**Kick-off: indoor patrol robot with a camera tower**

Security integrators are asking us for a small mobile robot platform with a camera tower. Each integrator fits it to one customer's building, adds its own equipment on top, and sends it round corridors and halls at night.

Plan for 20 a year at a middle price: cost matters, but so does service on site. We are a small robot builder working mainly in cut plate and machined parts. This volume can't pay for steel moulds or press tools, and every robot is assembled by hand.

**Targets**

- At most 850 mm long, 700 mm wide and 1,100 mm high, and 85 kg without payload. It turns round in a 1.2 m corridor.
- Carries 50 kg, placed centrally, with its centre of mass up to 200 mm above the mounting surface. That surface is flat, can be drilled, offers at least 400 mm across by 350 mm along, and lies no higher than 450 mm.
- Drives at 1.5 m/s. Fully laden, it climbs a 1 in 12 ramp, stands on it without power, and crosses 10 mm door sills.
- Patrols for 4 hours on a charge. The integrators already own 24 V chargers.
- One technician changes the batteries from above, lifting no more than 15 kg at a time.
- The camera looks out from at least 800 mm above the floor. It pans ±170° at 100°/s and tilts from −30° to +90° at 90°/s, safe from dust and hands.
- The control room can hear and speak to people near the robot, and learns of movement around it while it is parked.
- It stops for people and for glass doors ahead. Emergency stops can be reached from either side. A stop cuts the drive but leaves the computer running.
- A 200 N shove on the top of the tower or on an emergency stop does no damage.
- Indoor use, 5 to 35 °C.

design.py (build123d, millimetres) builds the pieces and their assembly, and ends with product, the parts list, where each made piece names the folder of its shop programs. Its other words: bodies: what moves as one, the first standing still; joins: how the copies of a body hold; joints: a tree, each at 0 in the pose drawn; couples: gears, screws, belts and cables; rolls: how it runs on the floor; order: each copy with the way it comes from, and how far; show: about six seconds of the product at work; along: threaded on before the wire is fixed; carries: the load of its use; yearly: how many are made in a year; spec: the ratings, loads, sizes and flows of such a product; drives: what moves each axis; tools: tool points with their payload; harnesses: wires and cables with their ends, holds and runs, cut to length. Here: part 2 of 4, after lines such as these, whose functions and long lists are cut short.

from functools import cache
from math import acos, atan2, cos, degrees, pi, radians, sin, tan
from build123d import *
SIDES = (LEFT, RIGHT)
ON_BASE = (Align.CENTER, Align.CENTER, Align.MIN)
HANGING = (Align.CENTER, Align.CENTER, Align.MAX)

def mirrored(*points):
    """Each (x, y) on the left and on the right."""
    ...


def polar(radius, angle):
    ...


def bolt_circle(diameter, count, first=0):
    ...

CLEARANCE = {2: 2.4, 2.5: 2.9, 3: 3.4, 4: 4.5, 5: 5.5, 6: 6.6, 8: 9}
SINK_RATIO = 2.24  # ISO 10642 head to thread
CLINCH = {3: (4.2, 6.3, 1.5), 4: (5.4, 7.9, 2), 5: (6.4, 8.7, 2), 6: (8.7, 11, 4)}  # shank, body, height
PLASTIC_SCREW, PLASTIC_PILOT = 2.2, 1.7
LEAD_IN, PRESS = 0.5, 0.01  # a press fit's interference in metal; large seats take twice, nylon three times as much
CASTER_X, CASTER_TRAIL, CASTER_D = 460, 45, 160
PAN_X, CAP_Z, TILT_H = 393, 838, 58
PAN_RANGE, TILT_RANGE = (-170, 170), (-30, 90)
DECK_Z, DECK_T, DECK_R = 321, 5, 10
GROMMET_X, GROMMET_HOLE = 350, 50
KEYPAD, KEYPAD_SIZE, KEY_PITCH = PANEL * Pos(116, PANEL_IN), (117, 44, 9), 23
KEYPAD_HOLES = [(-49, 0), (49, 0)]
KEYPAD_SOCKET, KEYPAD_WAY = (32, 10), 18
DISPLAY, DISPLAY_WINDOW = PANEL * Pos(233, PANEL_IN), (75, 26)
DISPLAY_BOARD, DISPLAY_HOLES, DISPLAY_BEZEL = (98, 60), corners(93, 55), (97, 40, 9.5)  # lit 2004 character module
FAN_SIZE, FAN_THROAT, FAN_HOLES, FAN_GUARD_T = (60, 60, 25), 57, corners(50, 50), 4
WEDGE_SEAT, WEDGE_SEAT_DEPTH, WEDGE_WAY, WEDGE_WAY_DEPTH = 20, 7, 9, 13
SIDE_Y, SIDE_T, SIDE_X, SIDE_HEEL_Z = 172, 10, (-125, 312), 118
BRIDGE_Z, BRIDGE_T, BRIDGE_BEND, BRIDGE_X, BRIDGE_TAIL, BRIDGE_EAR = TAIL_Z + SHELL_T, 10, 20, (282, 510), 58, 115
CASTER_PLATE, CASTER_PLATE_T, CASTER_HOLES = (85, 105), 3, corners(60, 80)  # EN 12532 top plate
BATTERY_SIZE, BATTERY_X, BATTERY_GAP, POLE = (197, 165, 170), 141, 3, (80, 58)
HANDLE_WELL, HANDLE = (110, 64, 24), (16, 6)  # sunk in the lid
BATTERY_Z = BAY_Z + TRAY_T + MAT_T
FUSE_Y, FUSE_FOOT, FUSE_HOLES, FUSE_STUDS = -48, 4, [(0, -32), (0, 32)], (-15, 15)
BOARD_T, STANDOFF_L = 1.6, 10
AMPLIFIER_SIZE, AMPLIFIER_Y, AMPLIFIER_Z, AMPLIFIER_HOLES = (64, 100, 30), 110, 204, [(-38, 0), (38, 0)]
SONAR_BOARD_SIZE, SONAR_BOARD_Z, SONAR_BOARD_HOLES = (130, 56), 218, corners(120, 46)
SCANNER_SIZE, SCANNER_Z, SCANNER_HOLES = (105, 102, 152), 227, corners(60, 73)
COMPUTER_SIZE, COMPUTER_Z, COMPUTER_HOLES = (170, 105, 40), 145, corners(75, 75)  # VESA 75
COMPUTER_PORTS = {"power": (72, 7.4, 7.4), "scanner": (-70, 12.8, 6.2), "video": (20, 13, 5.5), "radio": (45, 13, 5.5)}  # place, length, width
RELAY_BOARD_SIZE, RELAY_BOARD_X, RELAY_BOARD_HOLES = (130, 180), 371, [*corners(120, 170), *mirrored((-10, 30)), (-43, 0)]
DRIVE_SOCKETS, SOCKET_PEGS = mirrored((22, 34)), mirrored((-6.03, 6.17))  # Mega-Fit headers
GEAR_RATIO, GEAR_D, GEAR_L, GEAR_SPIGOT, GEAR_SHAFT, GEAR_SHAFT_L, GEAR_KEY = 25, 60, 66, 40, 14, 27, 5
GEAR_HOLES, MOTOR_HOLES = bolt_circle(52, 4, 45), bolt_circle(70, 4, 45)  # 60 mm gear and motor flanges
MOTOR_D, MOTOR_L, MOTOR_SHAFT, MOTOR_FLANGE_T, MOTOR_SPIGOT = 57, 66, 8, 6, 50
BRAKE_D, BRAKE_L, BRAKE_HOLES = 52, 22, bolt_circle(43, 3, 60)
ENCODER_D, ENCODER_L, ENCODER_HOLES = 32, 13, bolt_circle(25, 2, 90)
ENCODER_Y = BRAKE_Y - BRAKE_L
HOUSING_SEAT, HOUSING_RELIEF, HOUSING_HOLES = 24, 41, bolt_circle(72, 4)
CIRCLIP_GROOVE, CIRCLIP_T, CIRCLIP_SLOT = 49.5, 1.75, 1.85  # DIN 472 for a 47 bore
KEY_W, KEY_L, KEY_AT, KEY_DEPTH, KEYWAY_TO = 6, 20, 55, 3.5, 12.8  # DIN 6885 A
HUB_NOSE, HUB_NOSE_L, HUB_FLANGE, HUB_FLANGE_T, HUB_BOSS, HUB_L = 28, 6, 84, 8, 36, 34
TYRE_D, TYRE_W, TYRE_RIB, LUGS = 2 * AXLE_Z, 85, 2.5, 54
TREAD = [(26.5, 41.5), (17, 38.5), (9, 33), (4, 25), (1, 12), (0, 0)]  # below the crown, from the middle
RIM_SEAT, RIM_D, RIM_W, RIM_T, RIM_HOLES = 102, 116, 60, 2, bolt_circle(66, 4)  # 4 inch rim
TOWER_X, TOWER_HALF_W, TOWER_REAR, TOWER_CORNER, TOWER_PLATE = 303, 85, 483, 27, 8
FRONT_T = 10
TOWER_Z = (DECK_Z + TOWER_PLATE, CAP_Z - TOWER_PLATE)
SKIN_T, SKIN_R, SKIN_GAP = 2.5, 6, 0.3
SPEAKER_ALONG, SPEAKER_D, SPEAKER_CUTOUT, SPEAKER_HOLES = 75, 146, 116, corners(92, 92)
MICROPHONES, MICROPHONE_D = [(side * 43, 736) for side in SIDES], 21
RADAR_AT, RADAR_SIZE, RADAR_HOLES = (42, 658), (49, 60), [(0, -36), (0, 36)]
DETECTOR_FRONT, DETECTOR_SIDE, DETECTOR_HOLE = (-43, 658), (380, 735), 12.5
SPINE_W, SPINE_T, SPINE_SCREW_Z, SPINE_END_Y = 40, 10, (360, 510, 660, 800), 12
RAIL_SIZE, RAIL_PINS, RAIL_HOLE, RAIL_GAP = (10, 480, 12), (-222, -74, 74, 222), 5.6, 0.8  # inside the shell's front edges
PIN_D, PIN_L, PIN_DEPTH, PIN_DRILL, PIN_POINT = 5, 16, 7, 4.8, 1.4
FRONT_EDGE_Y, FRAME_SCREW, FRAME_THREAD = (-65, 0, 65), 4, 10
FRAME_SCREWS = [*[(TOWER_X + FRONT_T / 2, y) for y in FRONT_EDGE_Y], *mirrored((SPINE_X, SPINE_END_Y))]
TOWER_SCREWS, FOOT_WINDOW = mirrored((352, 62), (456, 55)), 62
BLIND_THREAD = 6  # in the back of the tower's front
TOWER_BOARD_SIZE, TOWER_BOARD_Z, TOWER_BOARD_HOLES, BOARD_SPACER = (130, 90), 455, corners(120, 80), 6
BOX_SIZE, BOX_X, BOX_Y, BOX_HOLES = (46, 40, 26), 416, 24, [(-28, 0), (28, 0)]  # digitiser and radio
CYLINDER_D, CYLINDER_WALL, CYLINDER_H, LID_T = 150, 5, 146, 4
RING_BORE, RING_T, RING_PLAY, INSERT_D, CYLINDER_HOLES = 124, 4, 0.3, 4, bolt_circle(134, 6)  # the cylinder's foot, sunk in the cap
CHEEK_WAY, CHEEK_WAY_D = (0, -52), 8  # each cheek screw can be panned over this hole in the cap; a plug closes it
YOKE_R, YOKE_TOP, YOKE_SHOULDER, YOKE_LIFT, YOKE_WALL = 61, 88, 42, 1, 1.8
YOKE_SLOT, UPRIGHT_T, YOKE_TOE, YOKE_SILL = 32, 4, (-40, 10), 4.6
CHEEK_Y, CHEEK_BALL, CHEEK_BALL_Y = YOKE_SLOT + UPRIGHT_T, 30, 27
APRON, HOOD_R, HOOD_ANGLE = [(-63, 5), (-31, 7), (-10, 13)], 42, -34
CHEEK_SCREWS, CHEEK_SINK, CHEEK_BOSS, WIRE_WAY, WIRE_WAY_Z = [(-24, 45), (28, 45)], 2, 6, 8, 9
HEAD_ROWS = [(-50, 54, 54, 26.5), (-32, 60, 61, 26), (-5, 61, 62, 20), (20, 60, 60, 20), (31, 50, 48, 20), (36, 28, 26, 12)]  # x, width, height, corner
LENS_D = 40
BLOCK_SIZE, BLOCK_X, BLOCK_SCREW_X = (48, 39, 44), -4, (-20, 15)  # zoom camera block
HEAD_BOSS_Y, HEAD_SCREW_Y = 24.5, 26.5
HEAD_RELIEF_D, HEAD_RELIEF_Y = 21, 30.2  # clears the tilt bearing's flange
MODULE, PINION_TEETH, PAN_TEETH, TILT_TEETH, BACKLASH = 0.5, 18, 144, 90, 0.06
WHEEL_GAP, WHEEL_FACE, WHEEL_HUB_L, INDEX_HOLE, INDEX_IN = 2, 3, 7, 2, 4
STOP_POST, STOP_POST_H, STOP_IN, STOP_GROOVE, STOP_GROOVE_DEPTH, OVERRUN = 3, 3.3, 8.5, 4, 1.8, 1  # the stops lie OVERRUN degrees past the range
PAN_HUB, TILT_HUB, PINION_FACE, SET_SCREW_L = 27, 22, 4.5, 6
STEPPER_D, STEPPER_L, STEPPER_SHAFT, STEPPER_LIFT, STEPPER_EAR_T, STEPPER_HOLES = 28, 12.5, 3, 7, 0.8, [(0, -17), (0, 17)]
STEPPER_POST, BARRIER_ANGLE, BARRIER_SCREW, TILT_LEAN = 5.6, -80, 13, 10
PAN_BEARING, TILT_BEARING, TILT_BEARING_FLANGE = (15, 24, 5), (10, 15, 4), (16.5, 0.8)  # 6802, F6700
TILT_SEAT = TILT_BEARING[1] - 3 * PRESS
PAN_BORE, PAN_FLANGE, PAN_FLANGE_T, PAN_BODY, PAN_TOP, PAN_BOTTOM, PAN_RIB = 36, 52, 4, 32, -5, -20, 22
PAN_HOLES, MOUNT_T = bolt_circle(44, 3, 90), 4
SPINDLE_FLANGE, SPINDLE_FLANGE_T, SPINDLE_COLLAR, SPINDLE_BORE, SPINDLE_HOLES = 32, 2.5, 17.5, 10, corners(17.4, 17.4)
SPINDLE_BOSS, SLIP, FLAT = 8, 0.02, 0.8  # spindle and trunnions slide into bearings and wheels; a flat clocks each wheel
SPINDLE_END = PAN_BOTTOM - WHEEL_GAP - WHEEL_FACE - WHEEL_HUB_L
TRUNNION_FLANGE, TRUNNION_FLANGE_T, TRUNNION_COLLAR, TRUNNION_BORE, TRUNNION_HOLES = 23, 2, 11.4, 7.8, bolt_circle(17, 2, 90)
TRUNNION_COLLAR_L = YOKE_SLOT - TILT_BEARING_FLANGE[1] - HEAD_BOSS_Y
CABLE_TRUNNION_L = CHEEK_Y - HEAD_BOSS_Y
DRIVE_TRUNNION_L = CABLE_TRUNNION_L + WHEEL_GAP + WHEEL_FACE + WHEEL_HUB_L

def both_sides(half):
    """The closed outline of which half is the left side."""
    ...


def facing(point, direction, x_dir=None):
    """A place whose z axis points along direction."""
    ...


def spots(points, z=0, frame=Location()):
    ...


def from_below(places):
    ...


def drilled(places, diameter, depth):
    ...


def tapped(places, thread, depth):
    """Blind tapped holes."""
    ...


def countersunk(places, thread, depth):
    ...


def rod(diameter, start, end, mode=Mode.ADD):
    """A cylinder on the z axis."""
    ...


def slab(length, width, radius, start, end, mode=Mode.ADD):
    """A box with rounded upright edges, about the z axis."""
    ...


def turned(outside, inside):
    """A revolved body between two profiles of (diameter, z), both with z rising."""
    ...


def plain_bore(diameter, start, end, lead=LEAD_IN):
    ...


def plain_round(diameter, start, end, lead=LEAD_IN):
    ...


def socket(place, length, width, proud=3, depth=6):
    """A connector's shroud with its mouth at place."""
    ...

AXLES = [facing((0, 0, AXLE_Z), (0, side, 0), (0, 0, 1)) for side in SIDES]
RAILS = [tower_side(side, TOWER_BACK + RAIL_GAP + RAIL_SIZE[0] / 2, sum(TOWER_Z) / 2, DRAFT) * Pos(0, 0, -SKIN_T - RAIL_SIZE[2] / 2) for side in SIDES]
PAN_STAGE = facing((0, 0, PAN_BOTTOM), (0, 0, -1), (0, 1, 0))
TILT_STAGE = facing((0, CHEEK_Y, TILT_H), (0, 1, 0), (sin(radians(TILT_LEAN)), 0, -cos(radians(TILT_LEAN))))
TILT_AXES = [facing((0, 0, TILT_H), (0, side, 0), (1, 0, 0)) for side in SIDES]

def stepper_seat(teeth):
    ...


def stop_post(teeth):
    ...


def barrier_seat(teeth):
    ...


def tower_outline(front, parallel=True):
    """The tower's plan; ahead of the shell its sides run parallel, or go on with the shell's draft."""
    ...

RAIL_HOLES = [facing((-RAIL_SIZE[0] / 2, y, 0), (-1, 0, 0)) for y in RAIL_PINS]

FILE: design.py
def make_shell_rail():
    """Bonded into the tower shell while it sits on its pins."""
    with BuildPart() as rail:
        Box(*RAIL_SIZE)
        with Locations(*RAIL_HOLES):
            CounterSinkHole(RAIL_HOLE / 2, RAIL_HOLE / 2 + 1, RAIL_SIZE[0], 90)
    return rail.part


# The tower's front lies on its face: its x and y are the robot's y and z.
FRONT_EDGE_THREADS = [facing((y, z, FRONT_T / 2), (0, way, 0)) for way, z in zip(SIDES, TOWER_Z) for y in FRONT_EDGE_Y]
BOARD_THREADS = spots(TOWER_BOARD_HOLES, FRONT_T, Pos(0, TOWER_BOARD_Z))
PIN_SEATS, PIN_SEAT = spots([(rail.position.Y, rail.position.Z + z) for rail in RAILS for z in RAIL_PINS], FRONT_T), PIN_D - 2 * PRESS
RADAR_THREADS = spots(RADAR_HOLES, FRONT_T, Pos(*RADAR_AT))


def make_tower_front():
    with BuildPart() as front:
        with BuildSketch():
            with Locations((0, sum(TOWER_Z) / 2)):
                Rectangle(2 * TOWER_HALF_W, TOWER_Z[1] - TOWER_Z[0])
            with Locations(RADAR_AT):
                RectangleRounded(RADAR_SIZE[0] + 0.6, RADAR_SIZE[1] + 0.6, 1, mode=Mode.SUBTRACT)
        extrude(amount=FRONT_T)
        drilled(spots(MICROPHONES), MICROPHONE_D, FRONT_T)
        drilled(spots([DETECTOR_FRONT]), DETECTOR_HOLE, FRONT_T)
        drilled(PIN_SEATS, PIN_SEAT, PIN_DEPTH)
        with Locations(*[seat * Pos(0, 0, -PIN_DEPTH) for seat in PIN_SEATS]):
            Cone(0.1, PIN_DRILL / 2, PIN_POINT, align=HANGING, mode=Mode.SUBTRACT)
        tapped(FRONT_EDGE_THREADS, 4, FRAME_THREAD)
        tapped([*BOARD_THREADS, *RADAR_THREADS], 3, BLIND_THREAD)
    return front.part


def tower_plate(window_x, window):
    """The blank of foot and cap."""
    with BuildPart() as plate:
        with BuildSketch() as outline:
            Polygon(*tower_outline(TOWER_X), align=None)
            fillet(outline.vertices().filter_by(lambda corner: corner.X > PAN_X), SKIN_R)
        extrude(amount=TOWER_PLATE)
        drilled([Pos(window_x, 0)], window, TOWER_PLATE)
    return plate.part


def make_tower_foot():
    with BuildPart() as foot:
        add(tower_plate(GROMMET_X, FOOT_WINDOW))
        drilled(spots(TOWER_SCREWS), CLEARANCE[6], TOWER_PLATE)
        drilled(spots(BOX_THREADS), 3, TOWER_PLATE)
        countersunk(from_below(spots(FRAME_SCREWS)), 4, TOWER_PLATE)
    return foot.part


BOX_THREADS = mirrored(*[(BOX_X + x, BOX_Y) for x, _ in BOX_HOLES])


def make_tower_cap():
    axis = Pos(PAN_X, 0)
    with BuildPart() as cap:
        add(tower_plate(PAN_X, PAN_BORE))
        with BuildSketch(Plane((PAN_X, 0, TOWER_PLATE))):
            Circle(CYLINDER_D / 2 + RING_PLAY)
            Circle(RING_BORE / 2 - RING_PLAY, mode=Mode.SUBTRACT)
        extrude(amount=-RING_T, mode=Mode.SUBTRACT)
        drilled(spots(CYLINDER_HOLES, frame=axis), CLEARANCE[3], TOWER_PLATE)
        drilled(spots([CHEEK_WAY], frame=axis), CHEEK_WAY_D, TOWER_PLATE)
        drilled(spots(PAN_HOLES, frame=axis), 3, TOWER_PLATE)
        countersunk(spots(FRAME_SCREWS, TOWER_PLATE), 4, TOWER_PLATE)
    return cap.part


SPINE_END_THREADS = [facing((0, side * SPINE_END_Y, z), (0, 0, way)) for way, z in zip(SIDES, TOWER_Z) for side in SIDES]
SPINE_FACE_THREADS = [facing((SPINE_T / 2, 0, z), (1, 0, 0)) for z in SPINE_SCREW_Z]


def make_tower_spine():
    with BuildPart() as spine:
        with Locations((0, 0, TOWER_Z[0])):
            Box(SPINE_T, SPINE_W, TOWER_Z[1] - TOWER_Z[0], align=ON_BASE)
        tapped(SPINE_END_THREADS, 4, FRAME_THREAD)
        drilled(SPINE_FACE_THREADS, 4, SPINE_T)
    return spine.part


def make_clear_cylinder():
    with BuildPart() as cylinder:
        rod(CYLINDER_D, 0, CYLINDER_H)
        Hole(CYLINDER_D / 2 - CYLINDER_WALL)
    return cylinder.part


def make_cylinder_ring():
    """Cemented under the cylinder; its brass inserts take the screws."""
    with BuildPart() as ring:
        rod(CYLINDER_D, 0, RING_T)
        Hole(RING_BORE / 2)
        drilled(spots(CYLINDER_HOLES), INSERT_D, RING_T)
    return ring.part


def make_cylinder_lid():
    with BuildPart() as lid:
        rod(CYLINDER_D, 0, LID_T)
    return lid.part


# ---------------------------------------------------------------- camera

@cache
def yoke_form(wall):
    """The yoke's shape with its right cheek, less wall all round."""
    outer, shoulder, top, far = YOKE_R - wall, YOKE_SHOULDER - wall, YOKE_TOP - wall, YOKE_R + 10
    with BuildPart() as form:
        with BuildSketch(Plane.XZ) as half:
            Polygon((0, YOKE_LIFT - wall), (outer, YOKE_LIFT - wall), (outer, top), (0, top), align=None)
            fillet(half.vertices().group_by(Axis.X)[-1].sort_by(Axis.Y)[-1], shoulder)
        revolve()
        with BuildSketch(Plane.XZ):
            Polygon((-far, -far), (far, -far), (far, 2 * TILT_H), (0, 2 * TILT_H), (0, TILT_H + 1), YOKE_TOE, (-far, APRON[0][1]), align=None)
            if wall:
                offset(amount=-wall, kind=Kind.INTERSECTION)
        extrude(amount=far, both=True, mode=Mode.INTERSECT)
        with Locations((0, CHEEK_BALL_Y, TILT_H)):
            Sphere(CHEEK_BALL - wall)
    return form.part


def keep_between(near, far):
    """Keeps what lies between two planes square to y."""
    with Locations((0, near, 0)):
        Box(4 * YOKE_R, far - near, 4 * YOKE_TOP, align=(Align.CENTER, Align.MIN, Align.CENTER), mode=Mode.INTERSECT)


def apron_form(wall):
    """The right half of the hollow saddle between the uprights, which the head sweeps over."""
    hood_x, hood_z = polar(HOOD_R, HOOD_ANGLE)
    hood, far = (hood_x, TILT_H + hood_z), -APRON[0][0]
    with BuildPart() as apron:
        with BuildSketch(Plane.XZ):
            with BuildLine():
                Polyline(hood, (far, hood[1]), (far, YOKE_LIFT), (-far, YOKE_LIFT), *APRON, (0, TILT_H - HOOD_R))
                RadiusArc((0, TILT_H - HOOD_R), hood, -HOOD_R)
            make_face()
            if wall:
                offset(amount=-wall, kind=Kind.INTERSECTION)
        extrude(amount=YOKE_SLOT, dir=(0, 1, 0))
        rod(2 * (YOKE_R - wall), 0, YOKE_TOP, Mode.INTERSECT)
    return apron.part


def stage_features(stage, teeth, plate):
    """The stepper's posts, the stop post and the light barrier's screw hole on a plate of that thickness."""
    posts = spots(STEPPER_HOLES, frame=stage * stepper_seat(teeth))
    with Locations(*posts):
        Cylinder(STEPPER_POST / 2, STEPPER_LIFT, align=HANGING)
    with Locations(stage * stop_post(teeth)):
        Cylinder(STOP_POST / 2, STOP_POST_H, align=ON_BASE)
    drilled(posts, PLASTIC_PILOT, STEPPER_LIFT)
    drilled([stage * barrier_seat(teeth) * Pos(BARRIER_SCREW, 0)], PLASTIC_PILOT, plate)


@cache
def yoke_half():
    bosses = [(x, y) for x, y in SPINDLE_HOLES if y > 0]
    with BuildPart() as half:
        add(yoke_form(0))
        keep_between(0, CHEEK_Y)
        rod(2 * YOKE_R, YOKE_LIFT, YOKE_SILL)
        keep_between(YOKE_SLOT, 2 * YOKE_R)
        add(apron_form(0))
        add(apron_form(YOKE_WALL), mode=Mode.SUBTRACT)
        rod(2 * YOKE_R, YOKE_LIFT, YOKE_LIFT + YOKE_WALL)
        keep_between(0, 2 * YOKE_R)
        with Locations(*spots(bosses, YOKE_LIFT)):
            Cylinder(CHEEK_BOSS / 2, SPINDLE_BOSS, align=ON_BASE)
        drilled(spots(bosses, YOKE_LIFT), PLASTIC_PILOT, SPINDLE_BOSS)
        drilled([Pos(0, 0, YOKE_LIFT)], SPINDLE_BORE, YOKE_WALL)
        drilled(spots(CHEEK_SCREWS, YOKE_LIFT), CLEARANCE[2] + 0.2, YOKE_SILL)
        drilled(spots(CHEEK_SCREWS, YOKE_LIFT), 4.8, CHEEK_SINK)
        drilled([TILT_STAGE], TILT_SEAT, UPRIGHT_T)
        drilled([facing((0, CHEEK_Y, WIRE_WAY_Z), (0, 1, 0))], WIRE_WAY, UPRIGHT_T)
    return half.part


def make_yoke_right():
    with BuildPart() as yoke:
        add(yoke_half())
        stage_features(TILT_STAGE, TILT_TEETH, UPRIGHT_T)
    return yoke.part


def left_of(right):
    with BuildPart() as left:
        mirror(right, about=Plane.XZ)
    return left.part


def make_yoke_left():
    return left_of(yoke_half())


@cache
def make_cheek_right():
    with BuildPart() as lugs:
        with BuildSketch(Plane.XY.offset(YOKE_SILL)):
            with Locations(*[(x, y + CHEEK_BOSS * 2) for x, y in CHEEK_SCREWS]):
                SlotCenterToCenter(CHEEK_BOSS * 4, CHEEK_BOSS, rotation=90)
        extrude(amount=CHEEK_BOSS)
        rod(2 * YOKE_R - YOKE_WALL, 0, YOKE_TOP, Mode.INTERSECT)
    with BuildPart() as cheek:
        add(yoke_form(0))
        add(yoke_form(YOKE_WALL), mode=Mode.SUBTRACT)
        keep_between(CHEEK_Y, 2 * YOKE_R)
        split(bisect_by=Plane.XY.offset(YOKE_SILL))
        add(lugs.part)
        drilled(spots(CHEEK_SCREWS, YOKE_SILL), PLASTIC_PILOT, CHEEK_BOSS)
    return cheek.part


def make_cheek_left():
    return left_of(make_cheek_right())


@cache
def head_form(wall):
    first, last = HEAD_ROWS[0][0], HEAD_ROWS[-1][0]
    with BuildPart() as form:
        for x, width, height, radius in HEAD_ROWS:
            with BuildSketch(Plane.YZ.offset(x - wall * (2 * x - first - last) / (last - first))):
                RectangleRounded(width - 2 * wall, height - 2 * wall, radius - wall)
        loft()
    return form.part


@cache
def make_head_right():
    side = facing((0, 0, 0), (0, 1, 0), (1, 0, 0))
    screws = [(x, 0) for x in BLOCK_SCREW_X]
    with BuildPart() as bosses:
        with Locations(side * Pos(0, 0, HEAD_BOSS_Y)):
            Cylinder(TRUNNION_FLANGE / 2, YOKE_SLOT, align=ON_BASE)
        with Locations(*spots(screws, BLOCK_SIZE[1] / 2, side)):
            Cylinder(CHEEK_BOSS / 2 + 0.3, YOKE_SLOT, align=ON_BASE)
        add(head_form(YOKE_WALL / 2), mode=Mode.INTERSECT)
    with BuildPart() as head:
        add(head_form(0))
        add(head_form(YOKE_WALL), mode=Mode.SUBTRACT)
        keep_between(0, YOKE_R)
        add(bosses.part)
        drilled([facing((HEAD_ROWS[0][0], 0, 0), (-1, 0, 0))], LENS_D, 2 * YOKE_WALL)
        drilled([side], TRUNNION_COLLAR + 0.3, YOKE_SLOT)
        drilled([side * Pos(0, 0, YOKE_SLOT)], HEAD_RELIEF_D, YOKE_SLOT - HEAD_RELIEF_Y)
        drilled(spots(TRUNNION_HOLES, frame=side), PLASTIC_PILOT, YOKE_SLOT)
        drilled(spots(screws, frame=side), CLEARANCE[2], YOKE_SLOT)
        drilled(spots(screws, YOKE_SLOT, side), 4.4, YOKE_SLOT - HEAD_SCREW_Y)
    return head.part


def make_head_left():
    return left_of(make_head_right())


def flat_seat(bore):
    """Where a shaft's flat begins, in the frame of its gear stage."""
    return Pos(FLAT + SLIP - bore / 2, 0, -LEAD_IN)


def shaft_flat(seat):
    with Locations(seat):
        Box(2 * FLAT, 2 * WHEEL_L, 2 * WHEEL_L, align=(Align.MAX, Align.CENTER, Align.MIN), mode=Mode.SUBTRACT)


PAN_FLAT = PAN_STAGE * flat_seat(PAN_BEARING[0])
TILT_FLAT = (TILT_AXES[1] * Pos(0, 0, HEAD_BOSS_Y)).inverse() * TILT_STAGE * flat_seat(TILT_BEARING[0])


def trunnion_profiles(length, bore):
    journal = TILT_BEARING[0] - SLIP
    outside = [(TRUNNION_FLANGE, -TRUNNION_FLANGE_T), (TRUNNION_FLANGE, 0), (TRUNNION_COLLAR, 0), (TRUNNION_COLLAR, TRUNNION_COLLAR_L),
               (journal, TRUNNION_COLLAR_L), *plain_round(journal, 0, length, 0.3)[2:]]
    return outside, plain_bore(bore, -TRUNNION_FLANGE_T, length, 0.3) if bore else [(0, -TRUNNION_FLANGE_T), (0, length)]


def trunnion(length, bore=0):
    with BuildPart() as pin:
        turned(*trunnion_profiles(length, bore))
        drilled(spots(TRUNNION_HOLES), CLEARANCE[2], TRUNNION_FLANGE_T)
    return pin.part


def make_drive_trunnion():
    with BuildPart() as pin:
        add(trunnion(DRIVE_TRUNNION_L))
        shaft_flat(TILT_FLAT)
    return pin.part


def make_cable_trunnion():
    return trunnion(CABLE_TRUNNION_L, TRUNNION_BORE)


def pan_housing_profiles():
    seat, width, spigot, under = PAN_BEARING[1] - PRESS, PAN_BEARING[2], PAN_BORE - 0.3, -TOWER_PLATE
    outside = [*plain_round(PAN_BODY, PAN_BOTTOM, 0)[:2], (PAN_BODY, under - PAN_FLANGE_T), *plain_round(PAN_FLANGE, under - PAN_FLANGE_T, under, 0.3),
               (spigot, under), *plain_round(spigot, 0, PAN_TOP)[2:]]
    mouths = plain_bore(seat, PAN_BOTTOM, PAN_TOP, 0.3)
    inside = [*mouths[:2], (seat, PAN_BOTTOM + width), (PAN_RIB, PAN_BOTTOM + width), (PAN_RIB, PAN_TOP - width), (seat, PAN_TOP - width), *mouths[2:]]
    return outside, inside


def make_pan_housing():
    with BuildPart() as housing:
        turned(*pan_housing_profiles())
        drilled(spots(PAN_HOLES, -TOWER_PLATE), CLEARANCE[3], PAN_FLANGE_T)
    return housing.part


SPINDLE_UNDER = YOKE_LIFT - SPINDLE_FLANGE_T


def spindle_profiles():
    journal = PAN_BEARING[0] - SLIP
    outside = [*plain_round(journal, SPINDLE_END, 0)[:2], (journal, PAN_TOP),
               (SPINDLE_COLLAR, PAN_TOP), (SPINDLE_COLLAR, SPINDLE_UNDER), (SPINDLE_FLANGE, SPINDLE_UNDER), (SPINDLE_FLANGE, YOKE_LIFT)]
    return outside, plain_bore(SPINDLE_BORE, SPINDLE_END, YOKE_LIFT)


def make_pan_spindle():
    with BuildPart() as spindle:
        turned(*spindle_profiles())
        shaft_flat(PAN_FLAT)
        drilled(spots(SPINDLE_HOLES, YOKE_LIFT), CLEARANCE[2], SPINDLE_FLANGE_T)
    return spindle.part


def make_pan_mount():
    """Carries the pan stepper and light barrier; it centres on the pan housing."""
    reach = [place.position for place in (*spots(STEPPER_HOLES, frame=PAN_STAGE * stepper_seat(PAN_TEETH)),
                                          PAN_STAGE * barrier_seat(PAN_TEETH) * Pos(BARRIER_SCREW, 0))]
    with BuildPart() as mount:
        with BuildSketch(Plane.XY.offset(PAN_BOTTOM)):
            for tip in reach:
                SlotCenterPoint((tip.X / 2, tip.Y / 2), (tip.X, tip.Y), 12)
        extrude(amount=MOUNT_T)
        rod(PAN_FLANGE + 2, PAN_BOTTOM, -TOWER_PLATE - PAN_FLANGE_T)
        Hole(PAN_BODY / 2 + 0.15)
        drilled(spots(PAN_HOLES), CLEARANCE[3], -PAN_BOTTOM)
        drilled(spots(PAN_HOLES, PAN_BOTTOM), 6.2, MOUNT_T)
        stage_features(PAN_STAGE, PAN_TEETH, MOUNT_T)
    return mount.part


def gear_outline(teeth):
    """20 degree involute teeth, the first on +x."""
    pitch = MODULE * teeth / 2
    base, tip, root = pitch * cos(radians(20)), pitch + MODULE, pitch - 1.25 * MODULE

    def half_tooth(radius):
        pressure = acos(min(base / radius, 1))
        return degrees((pi * MODULE / 2 - BACKLASH) / (2 * pitch) + tan(radians(20)) - radians(20) - tan(pressure) + pressure)

    edges, foot = [], max(base, root + MODULE / 4)
    for k in range(teeth):
        middle, following = 360 * k / teeth, 360 * (k + 1) / teeth
        rising, falling = ([polar(r, middle + way * half_tooth(r)) for r in (root, foot, pitch, tip)] for way in SIDES)
        edges += [Edge.make_line(*rising[:2]), Edge.make_three_point_arc(*rising[1:]), Edge.make_line(rising[3], falling[3]),
                  Edge.make_three_point_arc(*falling[:0:-1]), Edge.make_line(falling[1], falling[0]),
                  Edge.make_line(falling[0], polar(root, following - half_tooth(root)))]
    return Face(Wire(edges))


WHEEL_L = WHEEL_FACE + WHEEL_HUB_L


def set_screw_seat(hub):
    return facing((-hub / 2, 0, WHEEL_FACE + WHEEL_HUB_L / 2), (-1, 0, 0))


def wheel_profiles(teeth, hub, bore, nose=0):
    """A toothed wheel's blank, bored for the broach; a nose bears on the inner ring of the bearing behind it."""
    tip, start = MODULE * (teeth + 2), -WHEEL_GAP if nose else 0
    outside = [(tip, 0), (tip, WHEEL_FACE), (hub, WHEEL_FACE), *plain_round(hub, 0, WHEEL_L)[2:]]
    return [(nose, start), (nose, 0), *outside] if nose else outside, plain_bore(bore - 2 * FLAT - 0.2, start, WHEEL_L, FLAT + 0.4)


def wheel_bore(bore):
    with BuildSketch() as section:
        Circle(bore / 2)
        split(bisect_by=Plane.YZ.offset(FLAT - bore / 2))
    return section.sketch


def stop_groove(teeth, travel):
    """Start, middle and end of the groove in a wheel's back; its ends meet the stop post."""
    radius = stop_post(teeth).position.length
    short = degrees((STOP_GROOVE - STOP_POST) / 2 / radius) - OVERRUN
    return [polar(radius, BARRIER_ANGLE - angle) for angle in (travel[0] + short, sum(travel) / 2, travel[1] - short)]


def toothed_wheel(travel, teeth, hub, bore, nose=0):
    with BuildPart() as wheel:
        turned(*wheel_profiles(teeth - 6, hub, bore, nose))
        extrude(wheel_bore(bore), amount=WHEEL_L, both=True, mode=Mode.SUBTRACT)
        with BuildSketch():
            add(gear_outline(teeth))
            Circle(hub / 2, mode=Mode.SUBTRACT)
        extrude(amount=WHEEL_FACE)
        with BuildSketch():
            SlotArc(Edge.make_three_point_arc(*stop_groove(teeth, travel)), STOP_GROOVE)
        extrude(amount=STOP_GROOVE_DEPTH, dir=(0, 0, 1), mode=Mode.SUBTRACT)
        drilled([barrier_seat(teeth)], INDEX_HOLE, WHEEL_FACE)
        drilled([set_screw_seat(hub)], 3, hub / 2)
    return wheel.part


PAN_WHEEL = (PAN_RANGE, PAN_TEETH, PAN_HUB, PAN_BEARING[0], SPINDLE_COLLAR)
TILT_WHEEL = (TILT_RANGE, TILT_TEETH, TILT_HUB, TILT_BEARING[0])


def make_pan_wheel():
    return toothed_wheel(*PAN_WHEEL)


def make_tilt_wheel():
    return toothed_wheel(*TILT_WHEEL)


PINION_BORE = STEPPER_SHAFT - 0.02


def make_pinion():
    with BuildPart() as pinion:
        extrude(gear_outline(PINION_TEETH), amount=PINION_FACE)
        Hole(PINION_BORE / 2)
    return pinion.part


# ---------------------------------------------------------------- circuit boards

BOARD_R, BOARD_HOLE = 3, 3.2


def bare_board(size, holes):
    with BuildPart() as board:
        slab(*size, BOARD_R, 0, BOARD_T)
        drilled(spots(holes), BOARD_HOLE, BOARD_T)
    return board.part


def make_relay_board():
    with BuildPart() as board:
        add(bare_board(RELAY_BOARD_SIZE, RELAY_BOARD_HOLES))
        drilled([peg for at in DRIVE_SOCKETS for peg in spots(SOCKET_PEGS, frame=Pos(at))], 3, BOARD_T)
    return board.part


def make_sonar_board():
    return bare_board(SONAR_BOARD_SIZE, SONAR_BOARD_HOLES)


def make_tower_board():
    return bare_board(TOWER_BOARD_SIZE, TOWER_BOARD_HOLES)


# ---------------------------------------------------------------- standard parts

def shank(thread, length):
    lead = min(0.12 * thread, 0.6)
    turned([(thread - 2 * lead, -length), (thread, lead - length), (thread, 0)], [(0, -length), (0, 0)])


def hexagon(flats, start, end, mode=Mode.ADD):
    with BuildSketch(Plane.XY.offset(start)) as outline:
        RegularPolygon(flats / 2, 6, major_radius=False)
    extrude(outline.sketch, amount=end - start, mode=mode)


@cache
def make_cap_screw(thread, length):  # ISO 4762
    head, key = {2: (3.8, 1.5), 2.5: (4.5, 2), 3: (5.5, 2.5), 4: (7, 3), 5: (8.5, 4), 6: (10, 5), 8: (13, 6)}[thread]
    with BuildPart() as screw:
        shank(thread, length)
        rod(head, 0, thread)
        hexagon(key, 0.45 * thread, thread, Mode.SUBTRACT)
    return screw.part


@cache
def make_button_screw(thread, length):  # ISO 7380
    head, key = {3: (5.7, 2), 4: (7.6, 2.5), 5: (9.5, 3), 6: (10.5, 4), 8: (14, 5)}[thread]
    height = 0.55 * thread
    with BuildPart() as screw:
        shank(thread, length)
        turned([(head, 0), (head, 0.15 * height), (0.9 * head, 0.4 * height), (0.5 * head, height)], [(0, 0), (0, height)])
        hexagon(key, 0.3 * height, height, Mode.SUBTRACT)
    return screw.part


@cache
def make_sunk_screw(thread, length):  # ISO 10642
    head, key = SINK_RATIO * thread, {3: 2, 4: 2.5, 5: 3}[thread]
    with BuildPart() as screw:
        shank(thread, length)
        Cone(thread / 2, head / 2, (head - thread) / 2, align=HANGING)
        hexagon(key, -0.44 * thread, 0, Mode.SUBTRACT)
    return screw.part


@cache
def make_plastic_screw(length):
    with BuildPart() as screw:
        turned([(0.4, -length), (PLASTIC_SCREW, 1.8 - length), (PLASTIC_SCREW, 0), (4.2, 0), (4.2, 1.1), (2.8, 1.8)],
               [(0, -length), (0, 1.8)])
        with Locations((0, 0, 1.8)):
            Box(2.2, 0.5, 1, align=HANGING, mode=Mode.SUBTRACT)
            Box(0.5, 2.2, 1, align=HANGING, mode=Mode.SUBTRACT)
    return screw.part

def make_set_screw():  # ISO 4026 M3 x 6
    with BuildPart() as screw:
        shank(3, SET_SCREW_L)
        hexagon(1.5, -2.3, 0, Mode.SUBTRACT)
    return screw.part


def make_dowel():  # ISO 2338
    with BuildPart() as dowel:
        turned(plain_round(PIN_D, 0, PIN_L, 0.4), [(0, 0), (0, PIN_L)])
    return dowel.part


def make_lock_nut():  # ISO 10511 M4
    thread, flats, body, height = 4, 7, 3.2, 5
    with BuildPart() as nut:
        hexagon(flats, 0, body)
        rod(0.88 * flats, body, height)
        Hole(thread / 2)
    return nut.part


def make_panel_nut(thread, flats):
    with BuildPart() as nut:
        hexagon(flats, 0, 4)
        Hole(thread / 2)
    return nut.part


def make_ring(bore, outside, length):
    """A washer, spacer, standoff or bearing ring."""
    with BuildPart() as ring:
        rod(outside, 0, length)
        Hole(bore / 2)
    return ring.part


def make_clinch_nut(thread):
    neck, body, height = CLINCH[thread]
    with BuildPart() as nut:
        rod(neck, -0.9, 0)
        rod(body, 0, height)
        Hole(thread / 2)
    return nut.part


def make_insert():
    with BuildPart() as insert:
        rod(INSERT_D, -RING_T, 0)
        Hole(3 / 2)
    return insert.part


def make_inner_ring(bore, outside, width):
    return make_ring(bore, bore + 0.32 * (outside - bore), width)


def make_outer_ring(bore, outside, width, collar=None):
    with BuildPart() as ring:
        rod(outside, 0, width)
        if collar:
            rod(collar[0], 0, collar[1])
        Hole((bore + 0.32 * (outside - bore)) / 2 + 0.2)
    return ring.part


def make_circlip():
    with BuildPart() as clip:
        rod(CIRCLIP_GROOVE, 0, CIRCLIP_T)
        Hole(HOUSING_RELIEF / 2)
        Box(CIRCLIP_GROOVE, 8, 2 * CIRCLIP_T, align=(Align.MIN, Align.CENTER, Align.CENTER), mode=Mode.SUBTRACT)
        drilled(spots([polar(22.3, side * 17) for side in SIDES]), 2, CIRCLIP_T)
    return clip.part


def make_hub_key():
    with BuildPart() as key:
        with BuildSketch(Plane.YZ):
            SlotOverall(KEY_L, KEY_W, rotation=90)
        extrude(amount=KEY_W)
    return key.part


def make_grommet():
    with BuildPart() as grommet:
        lip = GROMMET_HOLE + 8
        turned([(lip - 2, -3), (lip, 0), (GROMMET_HOLE, 0), (GROMMET_HOLE, DECK_T), (lip, DECK_T), (lip - 2, DECK_T + 3)],
               plain_bore(GROMMET_HOLE - 8, -3, DECK_T + 3, 1))
    return grommet.part


def make_cap_plug():
    """Pushed in from inside the tower until it is flush with the cap's top."""
    with BuildPart() as plug:
        rod(CHEEK_WAY_D + 0.2, 0, TOWER_PLATE)
        rod(CHEEK_WAY_D + 4, -2, 0)
    return plug.part


TIE_MOUNT_H = 5


def make_tie_mount():
    """The bundle lies along x over its bridge."""
    with BuildPart() as mount:
        slab(19, 19, 2, 0, 1.5)
        Box(9, 6, TIE_MOUNT_H, align=ON_BASE)
        with Locations((0, 0, 1.5)):
            Box(5, 6, 2, align=ON_BASE, mode=Mode.SUBTRACT)
    return mount.part


# ---------------------------------------------------------------- bought drive units

def motor_shaft(start, end, mode=Mode.ADD):
    """A length of the motor's shaft with the flat that carries the torque."""
    with BuildSketch(Plane.XY.offset(start)) as section:
        Circle(MOTOR_SHAFT / 2)
        with Locations((MOTOR_SHAFT - 0.5, 0)):
            Rectangle(MOTOR_SHAFT, MOTOR_SHAFT, mode=Mode.SUBTRACT)
    extrude(section.sketch, amount=end - start, mode=mode)


def make_gear_case():
    with BuildPart() as case:
        rod(GEAR_D, -GEAR_L, 0)
        slab(GEAR_D + 1, GEAR_D + 1, 4, -GEAR_L, 10 - GEAR_L)
        rod(GEAR_SPIGOT - 0.02, 0, 3)
        rod(MOTOR_SPIGOT, -GEAR_L, -16, Mode.SUBTRACT)
        Hole(8.53)
        tapped(spots(GEAR_HOLES), 5, 10)
        drilled(spots(MOTOR_HOLES, -GEAR_L), 4, 10)
    return case.part


def make_gear_output():
    with BuildPart() as output:
        rod(MOTOR_SPIGOT - 2, -46, -16.1)
        rod(17, -16.1, 4)
        turned(plain_round(GEAR_SHAFT - 0.02, 0, GEAR_SHAFT_L), [(0, 0), (0, GEAR_SHAFT_L)])
        rod(12.2, -46, -32, Mode.SUBTRACT)
        with BuildSketch(Plane.YZ):
            with Locations((0, GEAR_SHAFT_L - 11)):
                SlotOverall(18, GEAR_KEY - 0.02, rotation=90)
        extrude(amount=GEAR_SHAFT / 2 + 2)
    return output.part


def make_gear_sun():
    with BuildPart() as sun:
        rod(18, 4 - GEAR_L, -46.2)
        rod(12, -46.2, -32.2)
        motor_shaft(-GEAR_L, 18 - GEAR_L, Mode.SUBTRACT)
    return sun.part


MOTOR_LEADS = facing((MOTOR_D / 2 + 3, 0, 14 - MOTOR_L), (1, 0, 0), (0, 1, 0))
BRAKE_PORT = facing((BRAKE_D / 2 + 6, 0, 8 - BRAKE_L), (1, 0, 0), (0, 1, 0))
ENCODER_PORT = facing((ENCODER_D / 2 + 6, 0, -ENCODER_L / 2), (1, 0, 0), (0, 1, 0))


def make_motor_stator():
    with BuildPart() as stator:
        rod(MOTOR_D, -MOTOR_L, 0)
        slab(GEAR_D + 1, GEAR_D + 1, 4, -MOTOR_FLANGE_T, 0)
        rod(MOTOR_SPIGOT - 0.03, 0, 2.5)
        rod(29, 10 - MOTOR_L, -10, Mode.SUBTRACT)
        Hole(MOTOR_SHAFT / 2 + 0.03)
        with Locations(MOTOR_LEADS):
            Box(14, 7, 5, align=HANGING)
        drilled(spots(MOTOR_HOLES), CLEARANCE[4], MOTOR_FLANGE_T)
        tapped(from_below(spots(BRAKE_HOLES, -MOTOR_L)), 3, 7)
    return stator.part


def make_motor_rotor():
    with BuildPart() as rotor:
        rod(28, 10.1 - MOTOR_L, -10.1)
        rod(MOTOR_SHAFT, -MOTOR_L, 4)
        motor_shaft(4 - ENCODER_L - BRAKE_L - MOTOR_L, 18)
    return rotor.part


BRAKE_GRIP = 15


def make_brake_body():
    with BuildPart() as brake:
        rod(BRAKE_D, -BRAKE_L, 0)
        rod(37, -6, 0, Mode.SUBTRACT)
        Hole(MOTOR_SHAFT / 2 + 1)
        socket(BRAKE_PORT, 7.8, 6.2, proud=7)
        drilled(spots(BRAKE_HOLES), CLEARANCE[3], BRAKE_L)
        drilled(spots(BRAKE_HOLES, -BRAKE_L), 6.2, BRAKE_L - BRAKE_GRIP)
        tapped(from_below(spots(ENCODER_HOLES, -BRAKE_L, Rot(0, 0, 90))), 2.5, 7)
    return brake.part


def make_brake_disc():
    with BuildPart() as disc:
        rod(36, -5.8, -0.5)
        motor_shaft(-6, 0, Mode.SUBTRACT)
    return disc.part


ENCODER_GRIP = 10.5


def make_encoder_body():
    with BuildPart() as encoder:
        rod(ENCODER_D, -ENCODER_L, 0)
        socket(ENCODER_PORT, 14.2, 4.6, proud=8)
        rod(19, 3 - ENCODER_L, 0, Mode.SUBTRACT)
        drilled(spots(ENCODER_HOLES), CLEARANCE[2.5], ENCODER_L)
        drilled(spots(ENCODER_HOLES, -ENCODER_L), 5, ENCODER_L - ENCODER_GRIP)
    return encoder.part


def make_encoder_disc():
    with BuildPart() as disc:
        rod(13, -8, -1)
        rod(18.6, -9, -8)
        motor_shaft(-9, 0, Mode.SUBTRACT)
    return disc.part


def make_tyre():
    crown, half, bead, lip = TYRE_D / 2, TYRE_W / 2, RIM_SEAT / 2, RIM_W / 2 - RIM_T
    with BuildPart() as tyre:
        with BuildSketch(Plane.XZ):
            with BuildLine():
                Polyline((bead, 0), (bead, lip), (RIM_D / 2, lip))
                ThreePointArc((RIM_D / 2, lip), (0.66 * crown, half), (0.79 * crown, half - 2))
                Polyline((0.79 * crown, half - 2), *[(crown - down, across) for down, across in TREAD])
                mirror(about=Plane.XZ)
            make_face()
            with Locations((crown, -6), (crown, 6), (crown - 1.5, -17), (crown - 1.5, 17)):
                Rectangle(7, 2.5, mode=Mode.SUBTRACT)
            with Locations(*mirrored((0.79 * crown, half - 2.4))):
                Circle(TYRE_RIB / 2)
        revolve()
        with BuildPart(mode=Mode.PRIVATE) as groove:
            with BuildSketch(Plane.XZ):
                Polygon((crown + 1, 1), (crown + 1, half), (0.82 * crown, half), (0.89 * crown, half - 9), (crown - 8, 0.55 * half), (crown - 2.5, 1), align=None)
            extrude(amount=2.4, both=True)
        add([Rot(0, 0, 360 * (k + side / 4) / LUGS) * Rot(90 + 90 * side, 0, 0) * groove.part for k in range(LUGS) for side in SIDES], mode=Mode.SUBTRACT)
    return tyre.part


def make_rim():
    """Two dished halves, back to back."""
    seat, half = RIM_SEAT / 2, RIM_W / 2
    with BuildPart() as rim:
        with BuildSketch(Plane.XZ) as section:
            Polygon(*both_sides([(HUB_BOSS / 2 + 0.1, -RIM_T), (seat - RIM_T, -RIM_T), (seat - RIM_T, -half), (RIM_D / 2, -half),
                                 (RIM_D / 2, RIM_T - half), (seat, RIM_T - half)]), align=None)
            dish = section.vertices().filter_by(lambda corner: abs(corner.X - seat + RIM_T) < 0.1)
            fillet(dish.filter_by(lambda corner: abs(corner.Y) < half / 2), 8)
            fillet(section.vertices().filter_by(lambda corner: corner.X < seat and abs(corner.Y) > half - 0.1), 4)
        revolve()
        with Locations(Rot(0, 0, 45) * Pos(seat - 10, 0)):
            Cylinder(3.8, half - 6, align=ON_BASE)  # the tube's angled valve
        drilled(spots(RIM_HOLES), CLEARANCE[6], RIM_T)
    return rim.part


CASTER_HEAD, CASTER_LEG, CASTER_W, CASTER_AXLE = 17, 24, 40, 12


def make_caster_plate():
    with BuildPart() as plate:
        slab(*CASTER_PLATE, 8, -CASTER_PLATE_T, 0)
        rod(66, -9, 0)
        rod(16, -CASTER_HEAD - 1, 0)
        rod(40, -CASTER_HEAD - 4, -CASTER_HEAD - 0.05)
        drilled(spots(CASTER_HOLES), CLEARANCE[8], CASTER_PLATE_T)
    return plate.part


def make_caster_fork():
    axle = (-CASTER_TRAIL, CASTER_D / 2 - BRIDGE_Z)
    with BuildPart() as fork:
        with BuildSketch(Plane.XZ.offset(CASTER_LEG), Plane.XZ.offset(-CASTER_LEG - CASTER_PLATE_T)):
            Polygon((24, -CASTER_HEAD), (-24, -CASTER_HEAD), (-50, -50), (axle[0] - 14, axle[1]), (axle[0] + 12, axle[1] - 6), align=None)
            with Locations(axle):
                Circle(15)
        extrude(amount=CASTER_PLATE_T)
        rod(74, -CASTER_HEAD, -9.05)
        Hole(8.03)
        with Locations((axle[0], 0, axle[1])):
            Cylinder(CASTER_AXLE / 2, 2 * CASTER_LEG + 16, rotation=(90, 0, 0))
    return fork.part


def make_caster_wheel():
    with BuildPart() as wheel:
        Cylinder(CASTER_D / 2, CASTER_W)
        fillet(wheel.edges().filter_by(GeomType.CIRCLE), 12)
        drilled([Pos(0, 0, side * CASTER_W / 2) for side in SIDES], 0.7 * CASTER_D, 12)
        Cylinder(18, 2 * CASTER_LEG - 0.4)
        Hole(CASTER_AXLE / 2 + 0.03)
    return wheel.part


# ---------------------------------------------------------------- bought electrical units

POLES = {"plus": Pos(POLE[0], POLE[1], BATTERY_SIZE[2] + 1), "minus": Pos(-POLE[0], POLE[1], BATTERY_SIZE[2] + 1)}


def make_battery():
    length, width, height = BATTERY_SIZE
    with BuildPart() as battery:
        slab(length, width, 5, 0, height)
        fillet(battery.edges().group_by(Axis.Z)[0], 3)
        slab(*HANDLE_WELL[:2], 8, height - HANDLE_WELL[2], height, Mode.SUBTRACT)
        with BuildSketch(Plane.YZ):
            with Locations((0, height - HANDLE[1] / 2)):
                RectangleRounded(*HANDLE, 2)
        extrude(amount=HANDLE_WELL[0] / 2, both=True)
        with Locations(*POLES.values()):
            Cylinder(8, 2, align=HANGING)
        tapped(POLES.values(), 6, 12)
    return battery.part


FUSE_TERMINALS = spots([(0, y) for y in FUSE_STUDS], 14)


def make_fuse_holder():
    with BuildPart() as holder:
        slab(20, 76, 3, 0, FUSE_FOOT)
        slab(20, 50, 2, FUSE_FOOT, 13)
        slab(12, 42, 3, 13, 14)
        slab(12, 12, 1, 14, 19)
        drilled(spots(FUSE_HOLES), CLEARANCE[4], FUSE_FOOT)
        tapped(FUSE_TERMINALS, 6, 11)
    return holder.part


def make_terminal_cap():
    """Grips the head of an M6 cap screw; the wire leaves along x."""
    with BuildPart() as cap:
        rod(17, 0, 9)
        fillet(cap.edges().sort_by(Axis.Z)[-1], 2)
        rod(9.4, 0, 6, Mode.SUBTRACT)
        Box(9, 8, 6.5, align=(Align.MIN, Align.CENTER, Align.MIN), mode=Mode.SUBTRACT)
    return cap.part


FOOT_T = 3  # of the amplifier's mounting flange
AMPLIFIER_PORTS = {"power": (Pos(0, 32, AMPLIFIER_SIZE[2] + 6), 13.2, 7.8),
                   "motor": (Pos(0, -5, AMPLIFIER_SIZE[2] + 6), 14.3, 10.1),
                   "encoder": (facing((0, -AMPLIFIER_SIZE[1] / 2 - 3, 18), (0, -1, 0), (1, 0, 0)), 22.3, 5),
                   "bus in": (facing((15, AMPLIFIER_SIZE[1] / 2 + 3, 20), (0, 1, 0), (1, 0, 0)), 12.8, 6.2),
                   "bus out": (facing((-20, AMPLIFIER_SIZE[1] / 2 + 3, 20), (0, 1, 0), (1, 0, 0)), 12.8, 6.2)}


def make_amplifier():
    width, height, depth = AMPLIFIER_SIZE
    with BuildPart() as amplifier:
        slab(width + 22, height, 3, 0, FOOT_T)
        slab(width, height, 2, FOOT_T, depth)
        for port in AMPLIFIER_PORTS.values():
            socket(*port, proud=6, depth=11)
        drilled(spots(AMPLIFIER_HOLES), CLEARANCE[4], FOOT_T)
    return amplifier.part


def computer_port(name):
    return facing((COMPUTER_PORTS[name][0], COMPUTER_SIZE[1] / 2 + 1, 24), (0, 1, 0), (1, 0, 0))


def make_computer():
    width, height, depth = COMPUTER_SIZE
    with BuildPart() as computer:
        slab(width, height, 2, 0, depth)
        with Locations((0, 0, depth)):
            with GridLocations(10, 0, 16, 1):
                Box(6, height, 6, align=HANGING, mode=Mode.SUBTRACT)
        for name, (_, length, across) in COMPUTER_PORTS.items():
            socket(computer_port(name), length, across, proud=1, depth=12)
        tapped(from_below(spots(COMPUTER_HOLES)), 4, 9)
    return computer.part


SCANNER_BODY = 84
SCANNER_PORT = facing((20, -SCANNER_SIZE[1] / 2 - 4, 45), (0, -1, 0), (1, 0, 0))


def make_laser_scanner():
    depth, width, height = SCANNER_SIZE
    with BuildPart() as scanner:
        slab(depth, width, 12, 0, SCANNER_BODY)
        turned([(92, SCANNER_BODY), (92, 98), (72, 100), (90, height - 10), (92, height - 10), (90, height)], [(0, SCANNER_BODY), (0, height)])
        socket(SCANNER_PORT, 13.4, 7.4, proud=4)
        tapped(from_below(spots(SCANNER_HOLES)), 5, 9)
    return scanner.part


DISPLAY_PORT = facing((-10, 20, -BOARD_T - 6), (0, 0, -1), (1, 0, 0))


def make_display():
    """Its board lies under z = 0; its bezel ends just under the deck, and its glass is seen through the window."""
    length, width, height = DISPLAY_BEZEL
    with BuildPart() as display:
        slab(*DISPLAY_BOARD, 1, -BOARD_T, 0)
        slab(length, width, 1, 0, height)
        slab(DISPLAY_WINDOW[0] + 1, DISPLAY_WINDOW[1], 1, height - 0.5, height, Mode.SUBTRACT)
        socket(DISPLAY_PORT, 14.4, 5.4, proud=6, depth=5)
        drilled(spots(DISPLAY_HOLES), BOARD_HOLE, BOARD_T)
    return display.part


KEYPAD_PORT = facing((*KEYPAD_SOCKET, -DECK_T - 1), (0, 0, -1), (1, 0, 0))


def make_keypad():
    length, width, height = KEYPAD_SIZE
    with BuildPart() as keypad:
        slab(length, width, 6, 0, height)
        fillet(keypad.edges().group_by(Axis.Z)[-1], 3)
        slab(length - 18, width - 18, 2, height - 1.5, height, Mode.SUBTRACT)
        with BuildSketch(Plane.XY.offset(height - 1.5)):
            with GridLocations(KEY_PITCH, 0, 4, 1):
                RectangleRounded(17, 17, 2.5)
        extrude(amount=3)
        socket(KEYPAD_PORT, 12.3, 5, proud=DECK_T + 1, depth=5)
        tapped(from_below(spots(KEYPAD_HOLES)), 3, 5.6)
    return keypad.part


BUTTON_THREAD, BUTTON_L = 22, 32
BUTTON_BACK = facing((0, 0, -BUTTON_L - 4), (0, 0, -1), (1, 0, 0))


def panel_body(collar, length, width):
    """The threaded barrel of a 22 mm panel fitting, with its socket at the back."""
    rod(BUTTON_THREAD, -BUTTON_L, 0)
    turned([(29, 0), *plain_round(29, 0, collar, 1)[2:]], [(0, 0), (0, collar)])
    socket(BUTTON_BACK, length, width, proud=4)


def make_stop_switch():
    with BuildPart() as switch:
        panel_body(13, 12.8, 6.2)
        rod(23, 13, 18)
    return switch.part


def make_stop_knob():
    with BuildPart() as knob:
        turned([(23, 18), (27, 19), (28, 32), (30, 33), (30, 37), (27, 39)], [(0, 18), (0, 40)])
    return knob.part


def make_key_switch():
    with BuildPart() as switch:
        panel_body(4, 7.8, 6.2)
        rod(17, 4, 9)
        with Locations((0, 0, 9)):
            Box(2, 9, 6, align=HANGING, mode=Mode.SUBTRACT)
    return switch.part


def make_release_button():
    with BuildPart() as button:
        panel_body(6, 10.3, 6.2)
        rod(22, 4.5, 6, Mode.SUBTRACT)
        rod(20, 4.5, 5.5)
    return button.part


def make_charging_socket():
    with BuildPart() as inlet:
        panel_body(3, 8.4, 9)
        rod(19, -14, 3, Mode.SUBTRACT)
        rod(15.6, -14, 2)
        drilled(spots(bolt_circle(8, 3), 2), 2.5, 12)
    return inlet.part


FAN_LEADS = facing((0, -FAN_SIZE[1] / 2, FAN_SIZE[2] - 3), (0, -1, 0), (1, 0, 0))


def make_fan():
    hub, depth = 26, FAN_SIZE[2]
    with BuildPart() as fan:
        slab(*FAN_SIZE[:2], 4, 0, depth)
        Hole(FAN_THROAT / 2)
        rod(hub, 2, depth)
        with Locations((0, 0, depth)):
            with PolarLocations(0, 2, angular_range=180):
                Box(FAN_THROAT + 1, 3, 2, align=HANGING)
        with Locations((0, 0, depth / 2 - 1)):
            with PolarLocations((hub + FAN_THROAT) / 4 - 2.5, 7):
                Box((FAN_THROAT - hub) / 2 + 1, 14, 1, rotation=(55, 0, 0))
        drilled(spots(FAN_HOLES), CLEARANCE[4], depth)
    return fan.part


def make_fan_guard():
    with BuildPart() as guard:
        slab(FAN_SIZE[0] + 4, FAN_SIZE[1] + 4, 5, 0, FAN_GUARD_T)
        with BuildSketch():
            with GridLocations(6.5, 29, 8, 2):
                Rectangle(5, 27)
            Circle(FAN_THROAT / 2, mode=Mode.INTERSECT)
        extrude(amount=FAN_GUARD_T, mode=Mode.SUBTRACT)
        drilled(spots(FAN_HOLES), CLEARANCE[4], FAN_GUARD_T)
    return guard.part


SONAR_THREAD = 18
SONAR_BACK = facing((0, 0, -14), (0, 0, -1), (1, 0, 0))


def make_flush_sonar():
    with BuildPart() as sonar:
        rod(SONAR_THREAD, SONAR_BACK.position.Z, 0)
        turned([(21, 0), (20, 1.2)], [(0, 0), (0, 0.6), (14, 0.6), (15, 1.2)])
    return sonar.part


TRANSDUCER_D = 17


def make_transducer():
    with BuildPart() as transducer:
        turned(plain_round(TRANSDUCER_D, -WEDGE_SEAT_DEPTH, 0.5), [(0, -WEDGE_SEAT_DEPTH), (0, 0.5)])
    return transducer.part


SPEAKER_RIM, GRILLE_SEAT = 1.5, 10
SPEAKER_TABS = facing((-40, 0, -24), (-1, 0, 0), (0, 1, 0))


def make_speaker():
    basket = SPEAKER_CUTOUT - 2
    with BuildPart() as speaker:
        turned([(60, -41), (60, -27), (basket - 8, -8), (basket, -3), (basket, 0), (SPEAKER_D - 5, 0), (SPEAKER_D - 5, SPEAKER_RIM)],
               [(0, -41), (0, -12), (26, -16), (basket - 12, 0), (basket - 6, SPEAKER_RIM)])
        with Locations(SPEAKER_TABS):
            Box(18, 3, 12, align=HANGING)
        drilled(spots(SPEAKER_HOLES), CLEARANCE[4], SPEAKER_RIM)
    return speaker.part


def make_speaker_grille():
    mesh, pitch, top = 108, 5.5, 15
    with BuildPart() as grille:
        turned([(SPEAKER_D, 0), (SPEAKER_D, 4), (SPEAKER_D - 3, 8.5), (SPEAKER_D - 9, 11), (mesh + 14, 11), (mesh + 11, 13), (mesh, top)],
               [(SPEAKER_D - 4.6, 0), (SPEAKER_D - 4.6, SPEAKER_RIM), (mesh + 8, SPEAKER_RIM), (mesh + 8, 12), (mesh, top - 0.8), (0, top - 0.8), (0, top)])
        rows = range(-12, 13)
        grid = [(pitch * (i + j % 2 / 2), pitch * j * sin(radians(60))) for i in rows for j in rows]
        drilled(spots([point for point in grid if Vector(point).length < mesh / 2 - 2.5], top), 3.6, 1)
        drilled(spots(SPEAKER_HOLES), CLEARANCE[4], top)
        drilled(spots(SPEAKER_HOLES, top), 8, top - GRILLE_SEAT)
    return grille.part


DETECTOR_THREAD = 12
DETECTOR_BACK = facing((0, 0, -18), (0, 0, -1), (1, 0, 0))


def make_motion_detector():
    with BuildPart() as detector:
        rod(17, 0, 8)
        fillet(detector.edges().sort_by(Axis.Z)[-1], 6)
        rod(DETECTOR_THREAD, DETECTOR_BACK.position.Z, 0)
        with Locations(DETECTOR_BACK):
            Box(8.3, 5, 5, align=HANGING, mode=Mode.SUBTRACT)
    return detector.part


MICROPHONE_BACK = Pos(0, 0, 6)


def make_microphone():
    """Pushed into the tower's front from behind; its face stays sunk."""
    with BuildPart() as microphone:
        turned([(MICROPHONE_D + 0.4, -6), (MICROPHONE_D + 0.4, 0), (MICROPHONE_D + 4, 0), (MICROPHONE_D + 4, 2), (12, 6)], [(0, -6), (0, 6)])
        socket(MICROPHONE_BACK, 6.3, 5)
        drilled(spots([(0, 0), *bolt_circle(7, 6)], -6), 1.2, 1)
    return microphone.part


RADAR_PORT = Pos(0, -12, 14)


def make_radar_detector():
    with BuildPart() as radar:
        slab(*RADAR_SIZE, 1.5, -FRONT_T - 1.5, 10)
        slab(16, RADAR_SIZE[1] + 22, 3, 0, 2)
        socket(RADAR_PORT, 8.3, 5, proud=4)
        drilled(spots(RADAR_HOLES), CLEARANCE[3], 2)
    return radar.part


BOX_USB, BOX_AV = (Pos(x, 0, BOX_SIZE[2] + 1) * Rot(0, 0, 90) for x in (-10, 13))


def boxed_unit():
    length, width, height = BOX_SIZE
    slab(length + 20, width, 3, 0, 2)
    slab(length, width, 3, 2, height)
    socket(BOX_USB, 8.6, 7.8, proud=1, depth=9)
    drilled(spots(BOX_HOLES), CLEARANCE[3], 2)


def make_video_digitiser():
    with BuildPart() as digitiser:
        boxed_unit()
        socket(BOX_AV, 14.3, 5, proud=1)
    return digitiser.part


def make_radio():
    with BuildPart() as radio:
        boxed_unit()
        with Locations((14, 10, BOX_SIZE[2])):
            Cone(4.5, 3, 85, align=ON_BASE)
    return radio.part


BLOCK_PORT = facing((0, -BLOCK_SIZE[1] / 2, 0), (0, -1, 0), (1, 0, 0))
BLOCK_THREADS = [facing((x, side * BLOCK_SIZE[1] / 2, 0), (0, side, 0)) for side in SIDES for x in BLOCK_SCREW_X]


def make_camera_block():
    nose = HEAD_ROWS[0][0] + 1
    with BuildPart() as block:
        with Locations((BLOCK_X, 0)):
            Box(*BLOCK_SIZE)
        fillet(block.edges().filter_by(Axis.X), 9)
        with Locations(facing((nose, 0, 0), (-1, 0, 0))):
            Cylinder(LENS_D / 2 - 0.6, BLOCK_X - nose, align=HANGING)
            Cone(11, LENS_D / 2 - 3, 4, align=HANGING, mode=Mode.SUBTRACT)
        with Locations(BLOCK_PORT):
            Box(7.4, 3.2, 3, align=HANGING, mode=Mode.SUBTRACT)
        tapped(BLOCK_THREADS, 2, 4)
    return block.part


STEPPER_LEADS = facing((STEPPER_D / 2 + 2, 0, 5), (1, 0, 0), (0, 1, 0))


def make_stepper_case():
    with BuildPart() as case:
        with BuildSketch():
            SlotCenterToCenter(2 * STEPPER_HOLES[1][1], 6, rotation=90)
        extrude(amount=STEPPER_EAR_T)
        rod(STEPPER_D, 0, STEPPER_L)
        rod(7, -1, 0)
        rod(12.4, 1.5, STEPPER_L - 1.5, Mode.SUBTRACT)
        Hole(STEPPER_SHAFT / 2 + 0.02)
        with Locations(STEPPER_LEADS):
            Box(7, 5, 3, align=HANGING)
        drilled(spots(STEPPER_HOLES), 3, STEPPER_EAR_T)  # the mesh is set within the play of these holes
    return case.part


PINION_DROP = STEPPER_LIFT - WHEEL_GAP + (PINION_FACE - WHEEL_FACE) / 2


def make_stepper_rotor():
    with BuildPart() as rotor:
        rod(12, 1.6, STEPPER_L - 1.6)
        rod(STEPPER_SHAFT, -PINION_DROP, STEPPER_L - 0.3)
    return rotor.part


BARRIER_TAB = 2
BARRIER_LEADS = facing((7.5, 3, 4), (0, 1, 0), (0, 0, 1))


def make_light_barrier():
    """Its beam runs along z, through the index hole of the wheel in its fork."""
    with BuildPart() as barrier:
        with Locations((-2.5, 0)):
            Box(12, 6, 8, align=(Align.MIN, Align.CENTER, Align.MIN))
            Box(BARRIER_SCREW + 5.5, 6, BARRIER_TAB, align=(Align.MIN, Align.CENTER, Align.MIN))
        with Locations((0, 0, WHEEL_GAP + WHEEL_FACE / 2)):
            Box(2 * INDEX_IN + 3, 6, WHEEL_FACE + 1.6, mode=Mode.SUBTRACT)
        drilled([Pos(BARRIER_SCREW, 0)], CLEARANCE[2], BARRIER_TAB)
    return barrier.part


# ---------------------------------------------------------------- where each copy sits

def on_axles(y, points=((0, 0),), turn=Location()):
    return [axle * place * turn for axle in AXLES for place in spots(points, y)]


def lifted(places, height):
    return [place * Pos(0, 0, height) for place in places]


def behind(places, thickness):
    """The same places on the far face of a wall, looking the other way."""
    return from_below(lifted(places, -thickness))


def inside_side_plates(points, thickness):
    return [facing((x, side * (SIDE_Y - thickness), z), (0, -side, 0)) for side in SIDES for x, z in points]


INWARD = Rot(180, 0, 0)
BATTERIES = [Pos(BATTERY_X, side * (BATTERY_SIZE[1] + BATTERY_GAP) / 2, BATTERY_Z) * Rot(0, 0, 90 + 90 * side) for side in SIDES]
ENCODERS = [axle * Pos(0, 0, ENCODER_Y) * Rot(0, 0, -90 * side) for side, axle in zip(SIDES, AXLES)]
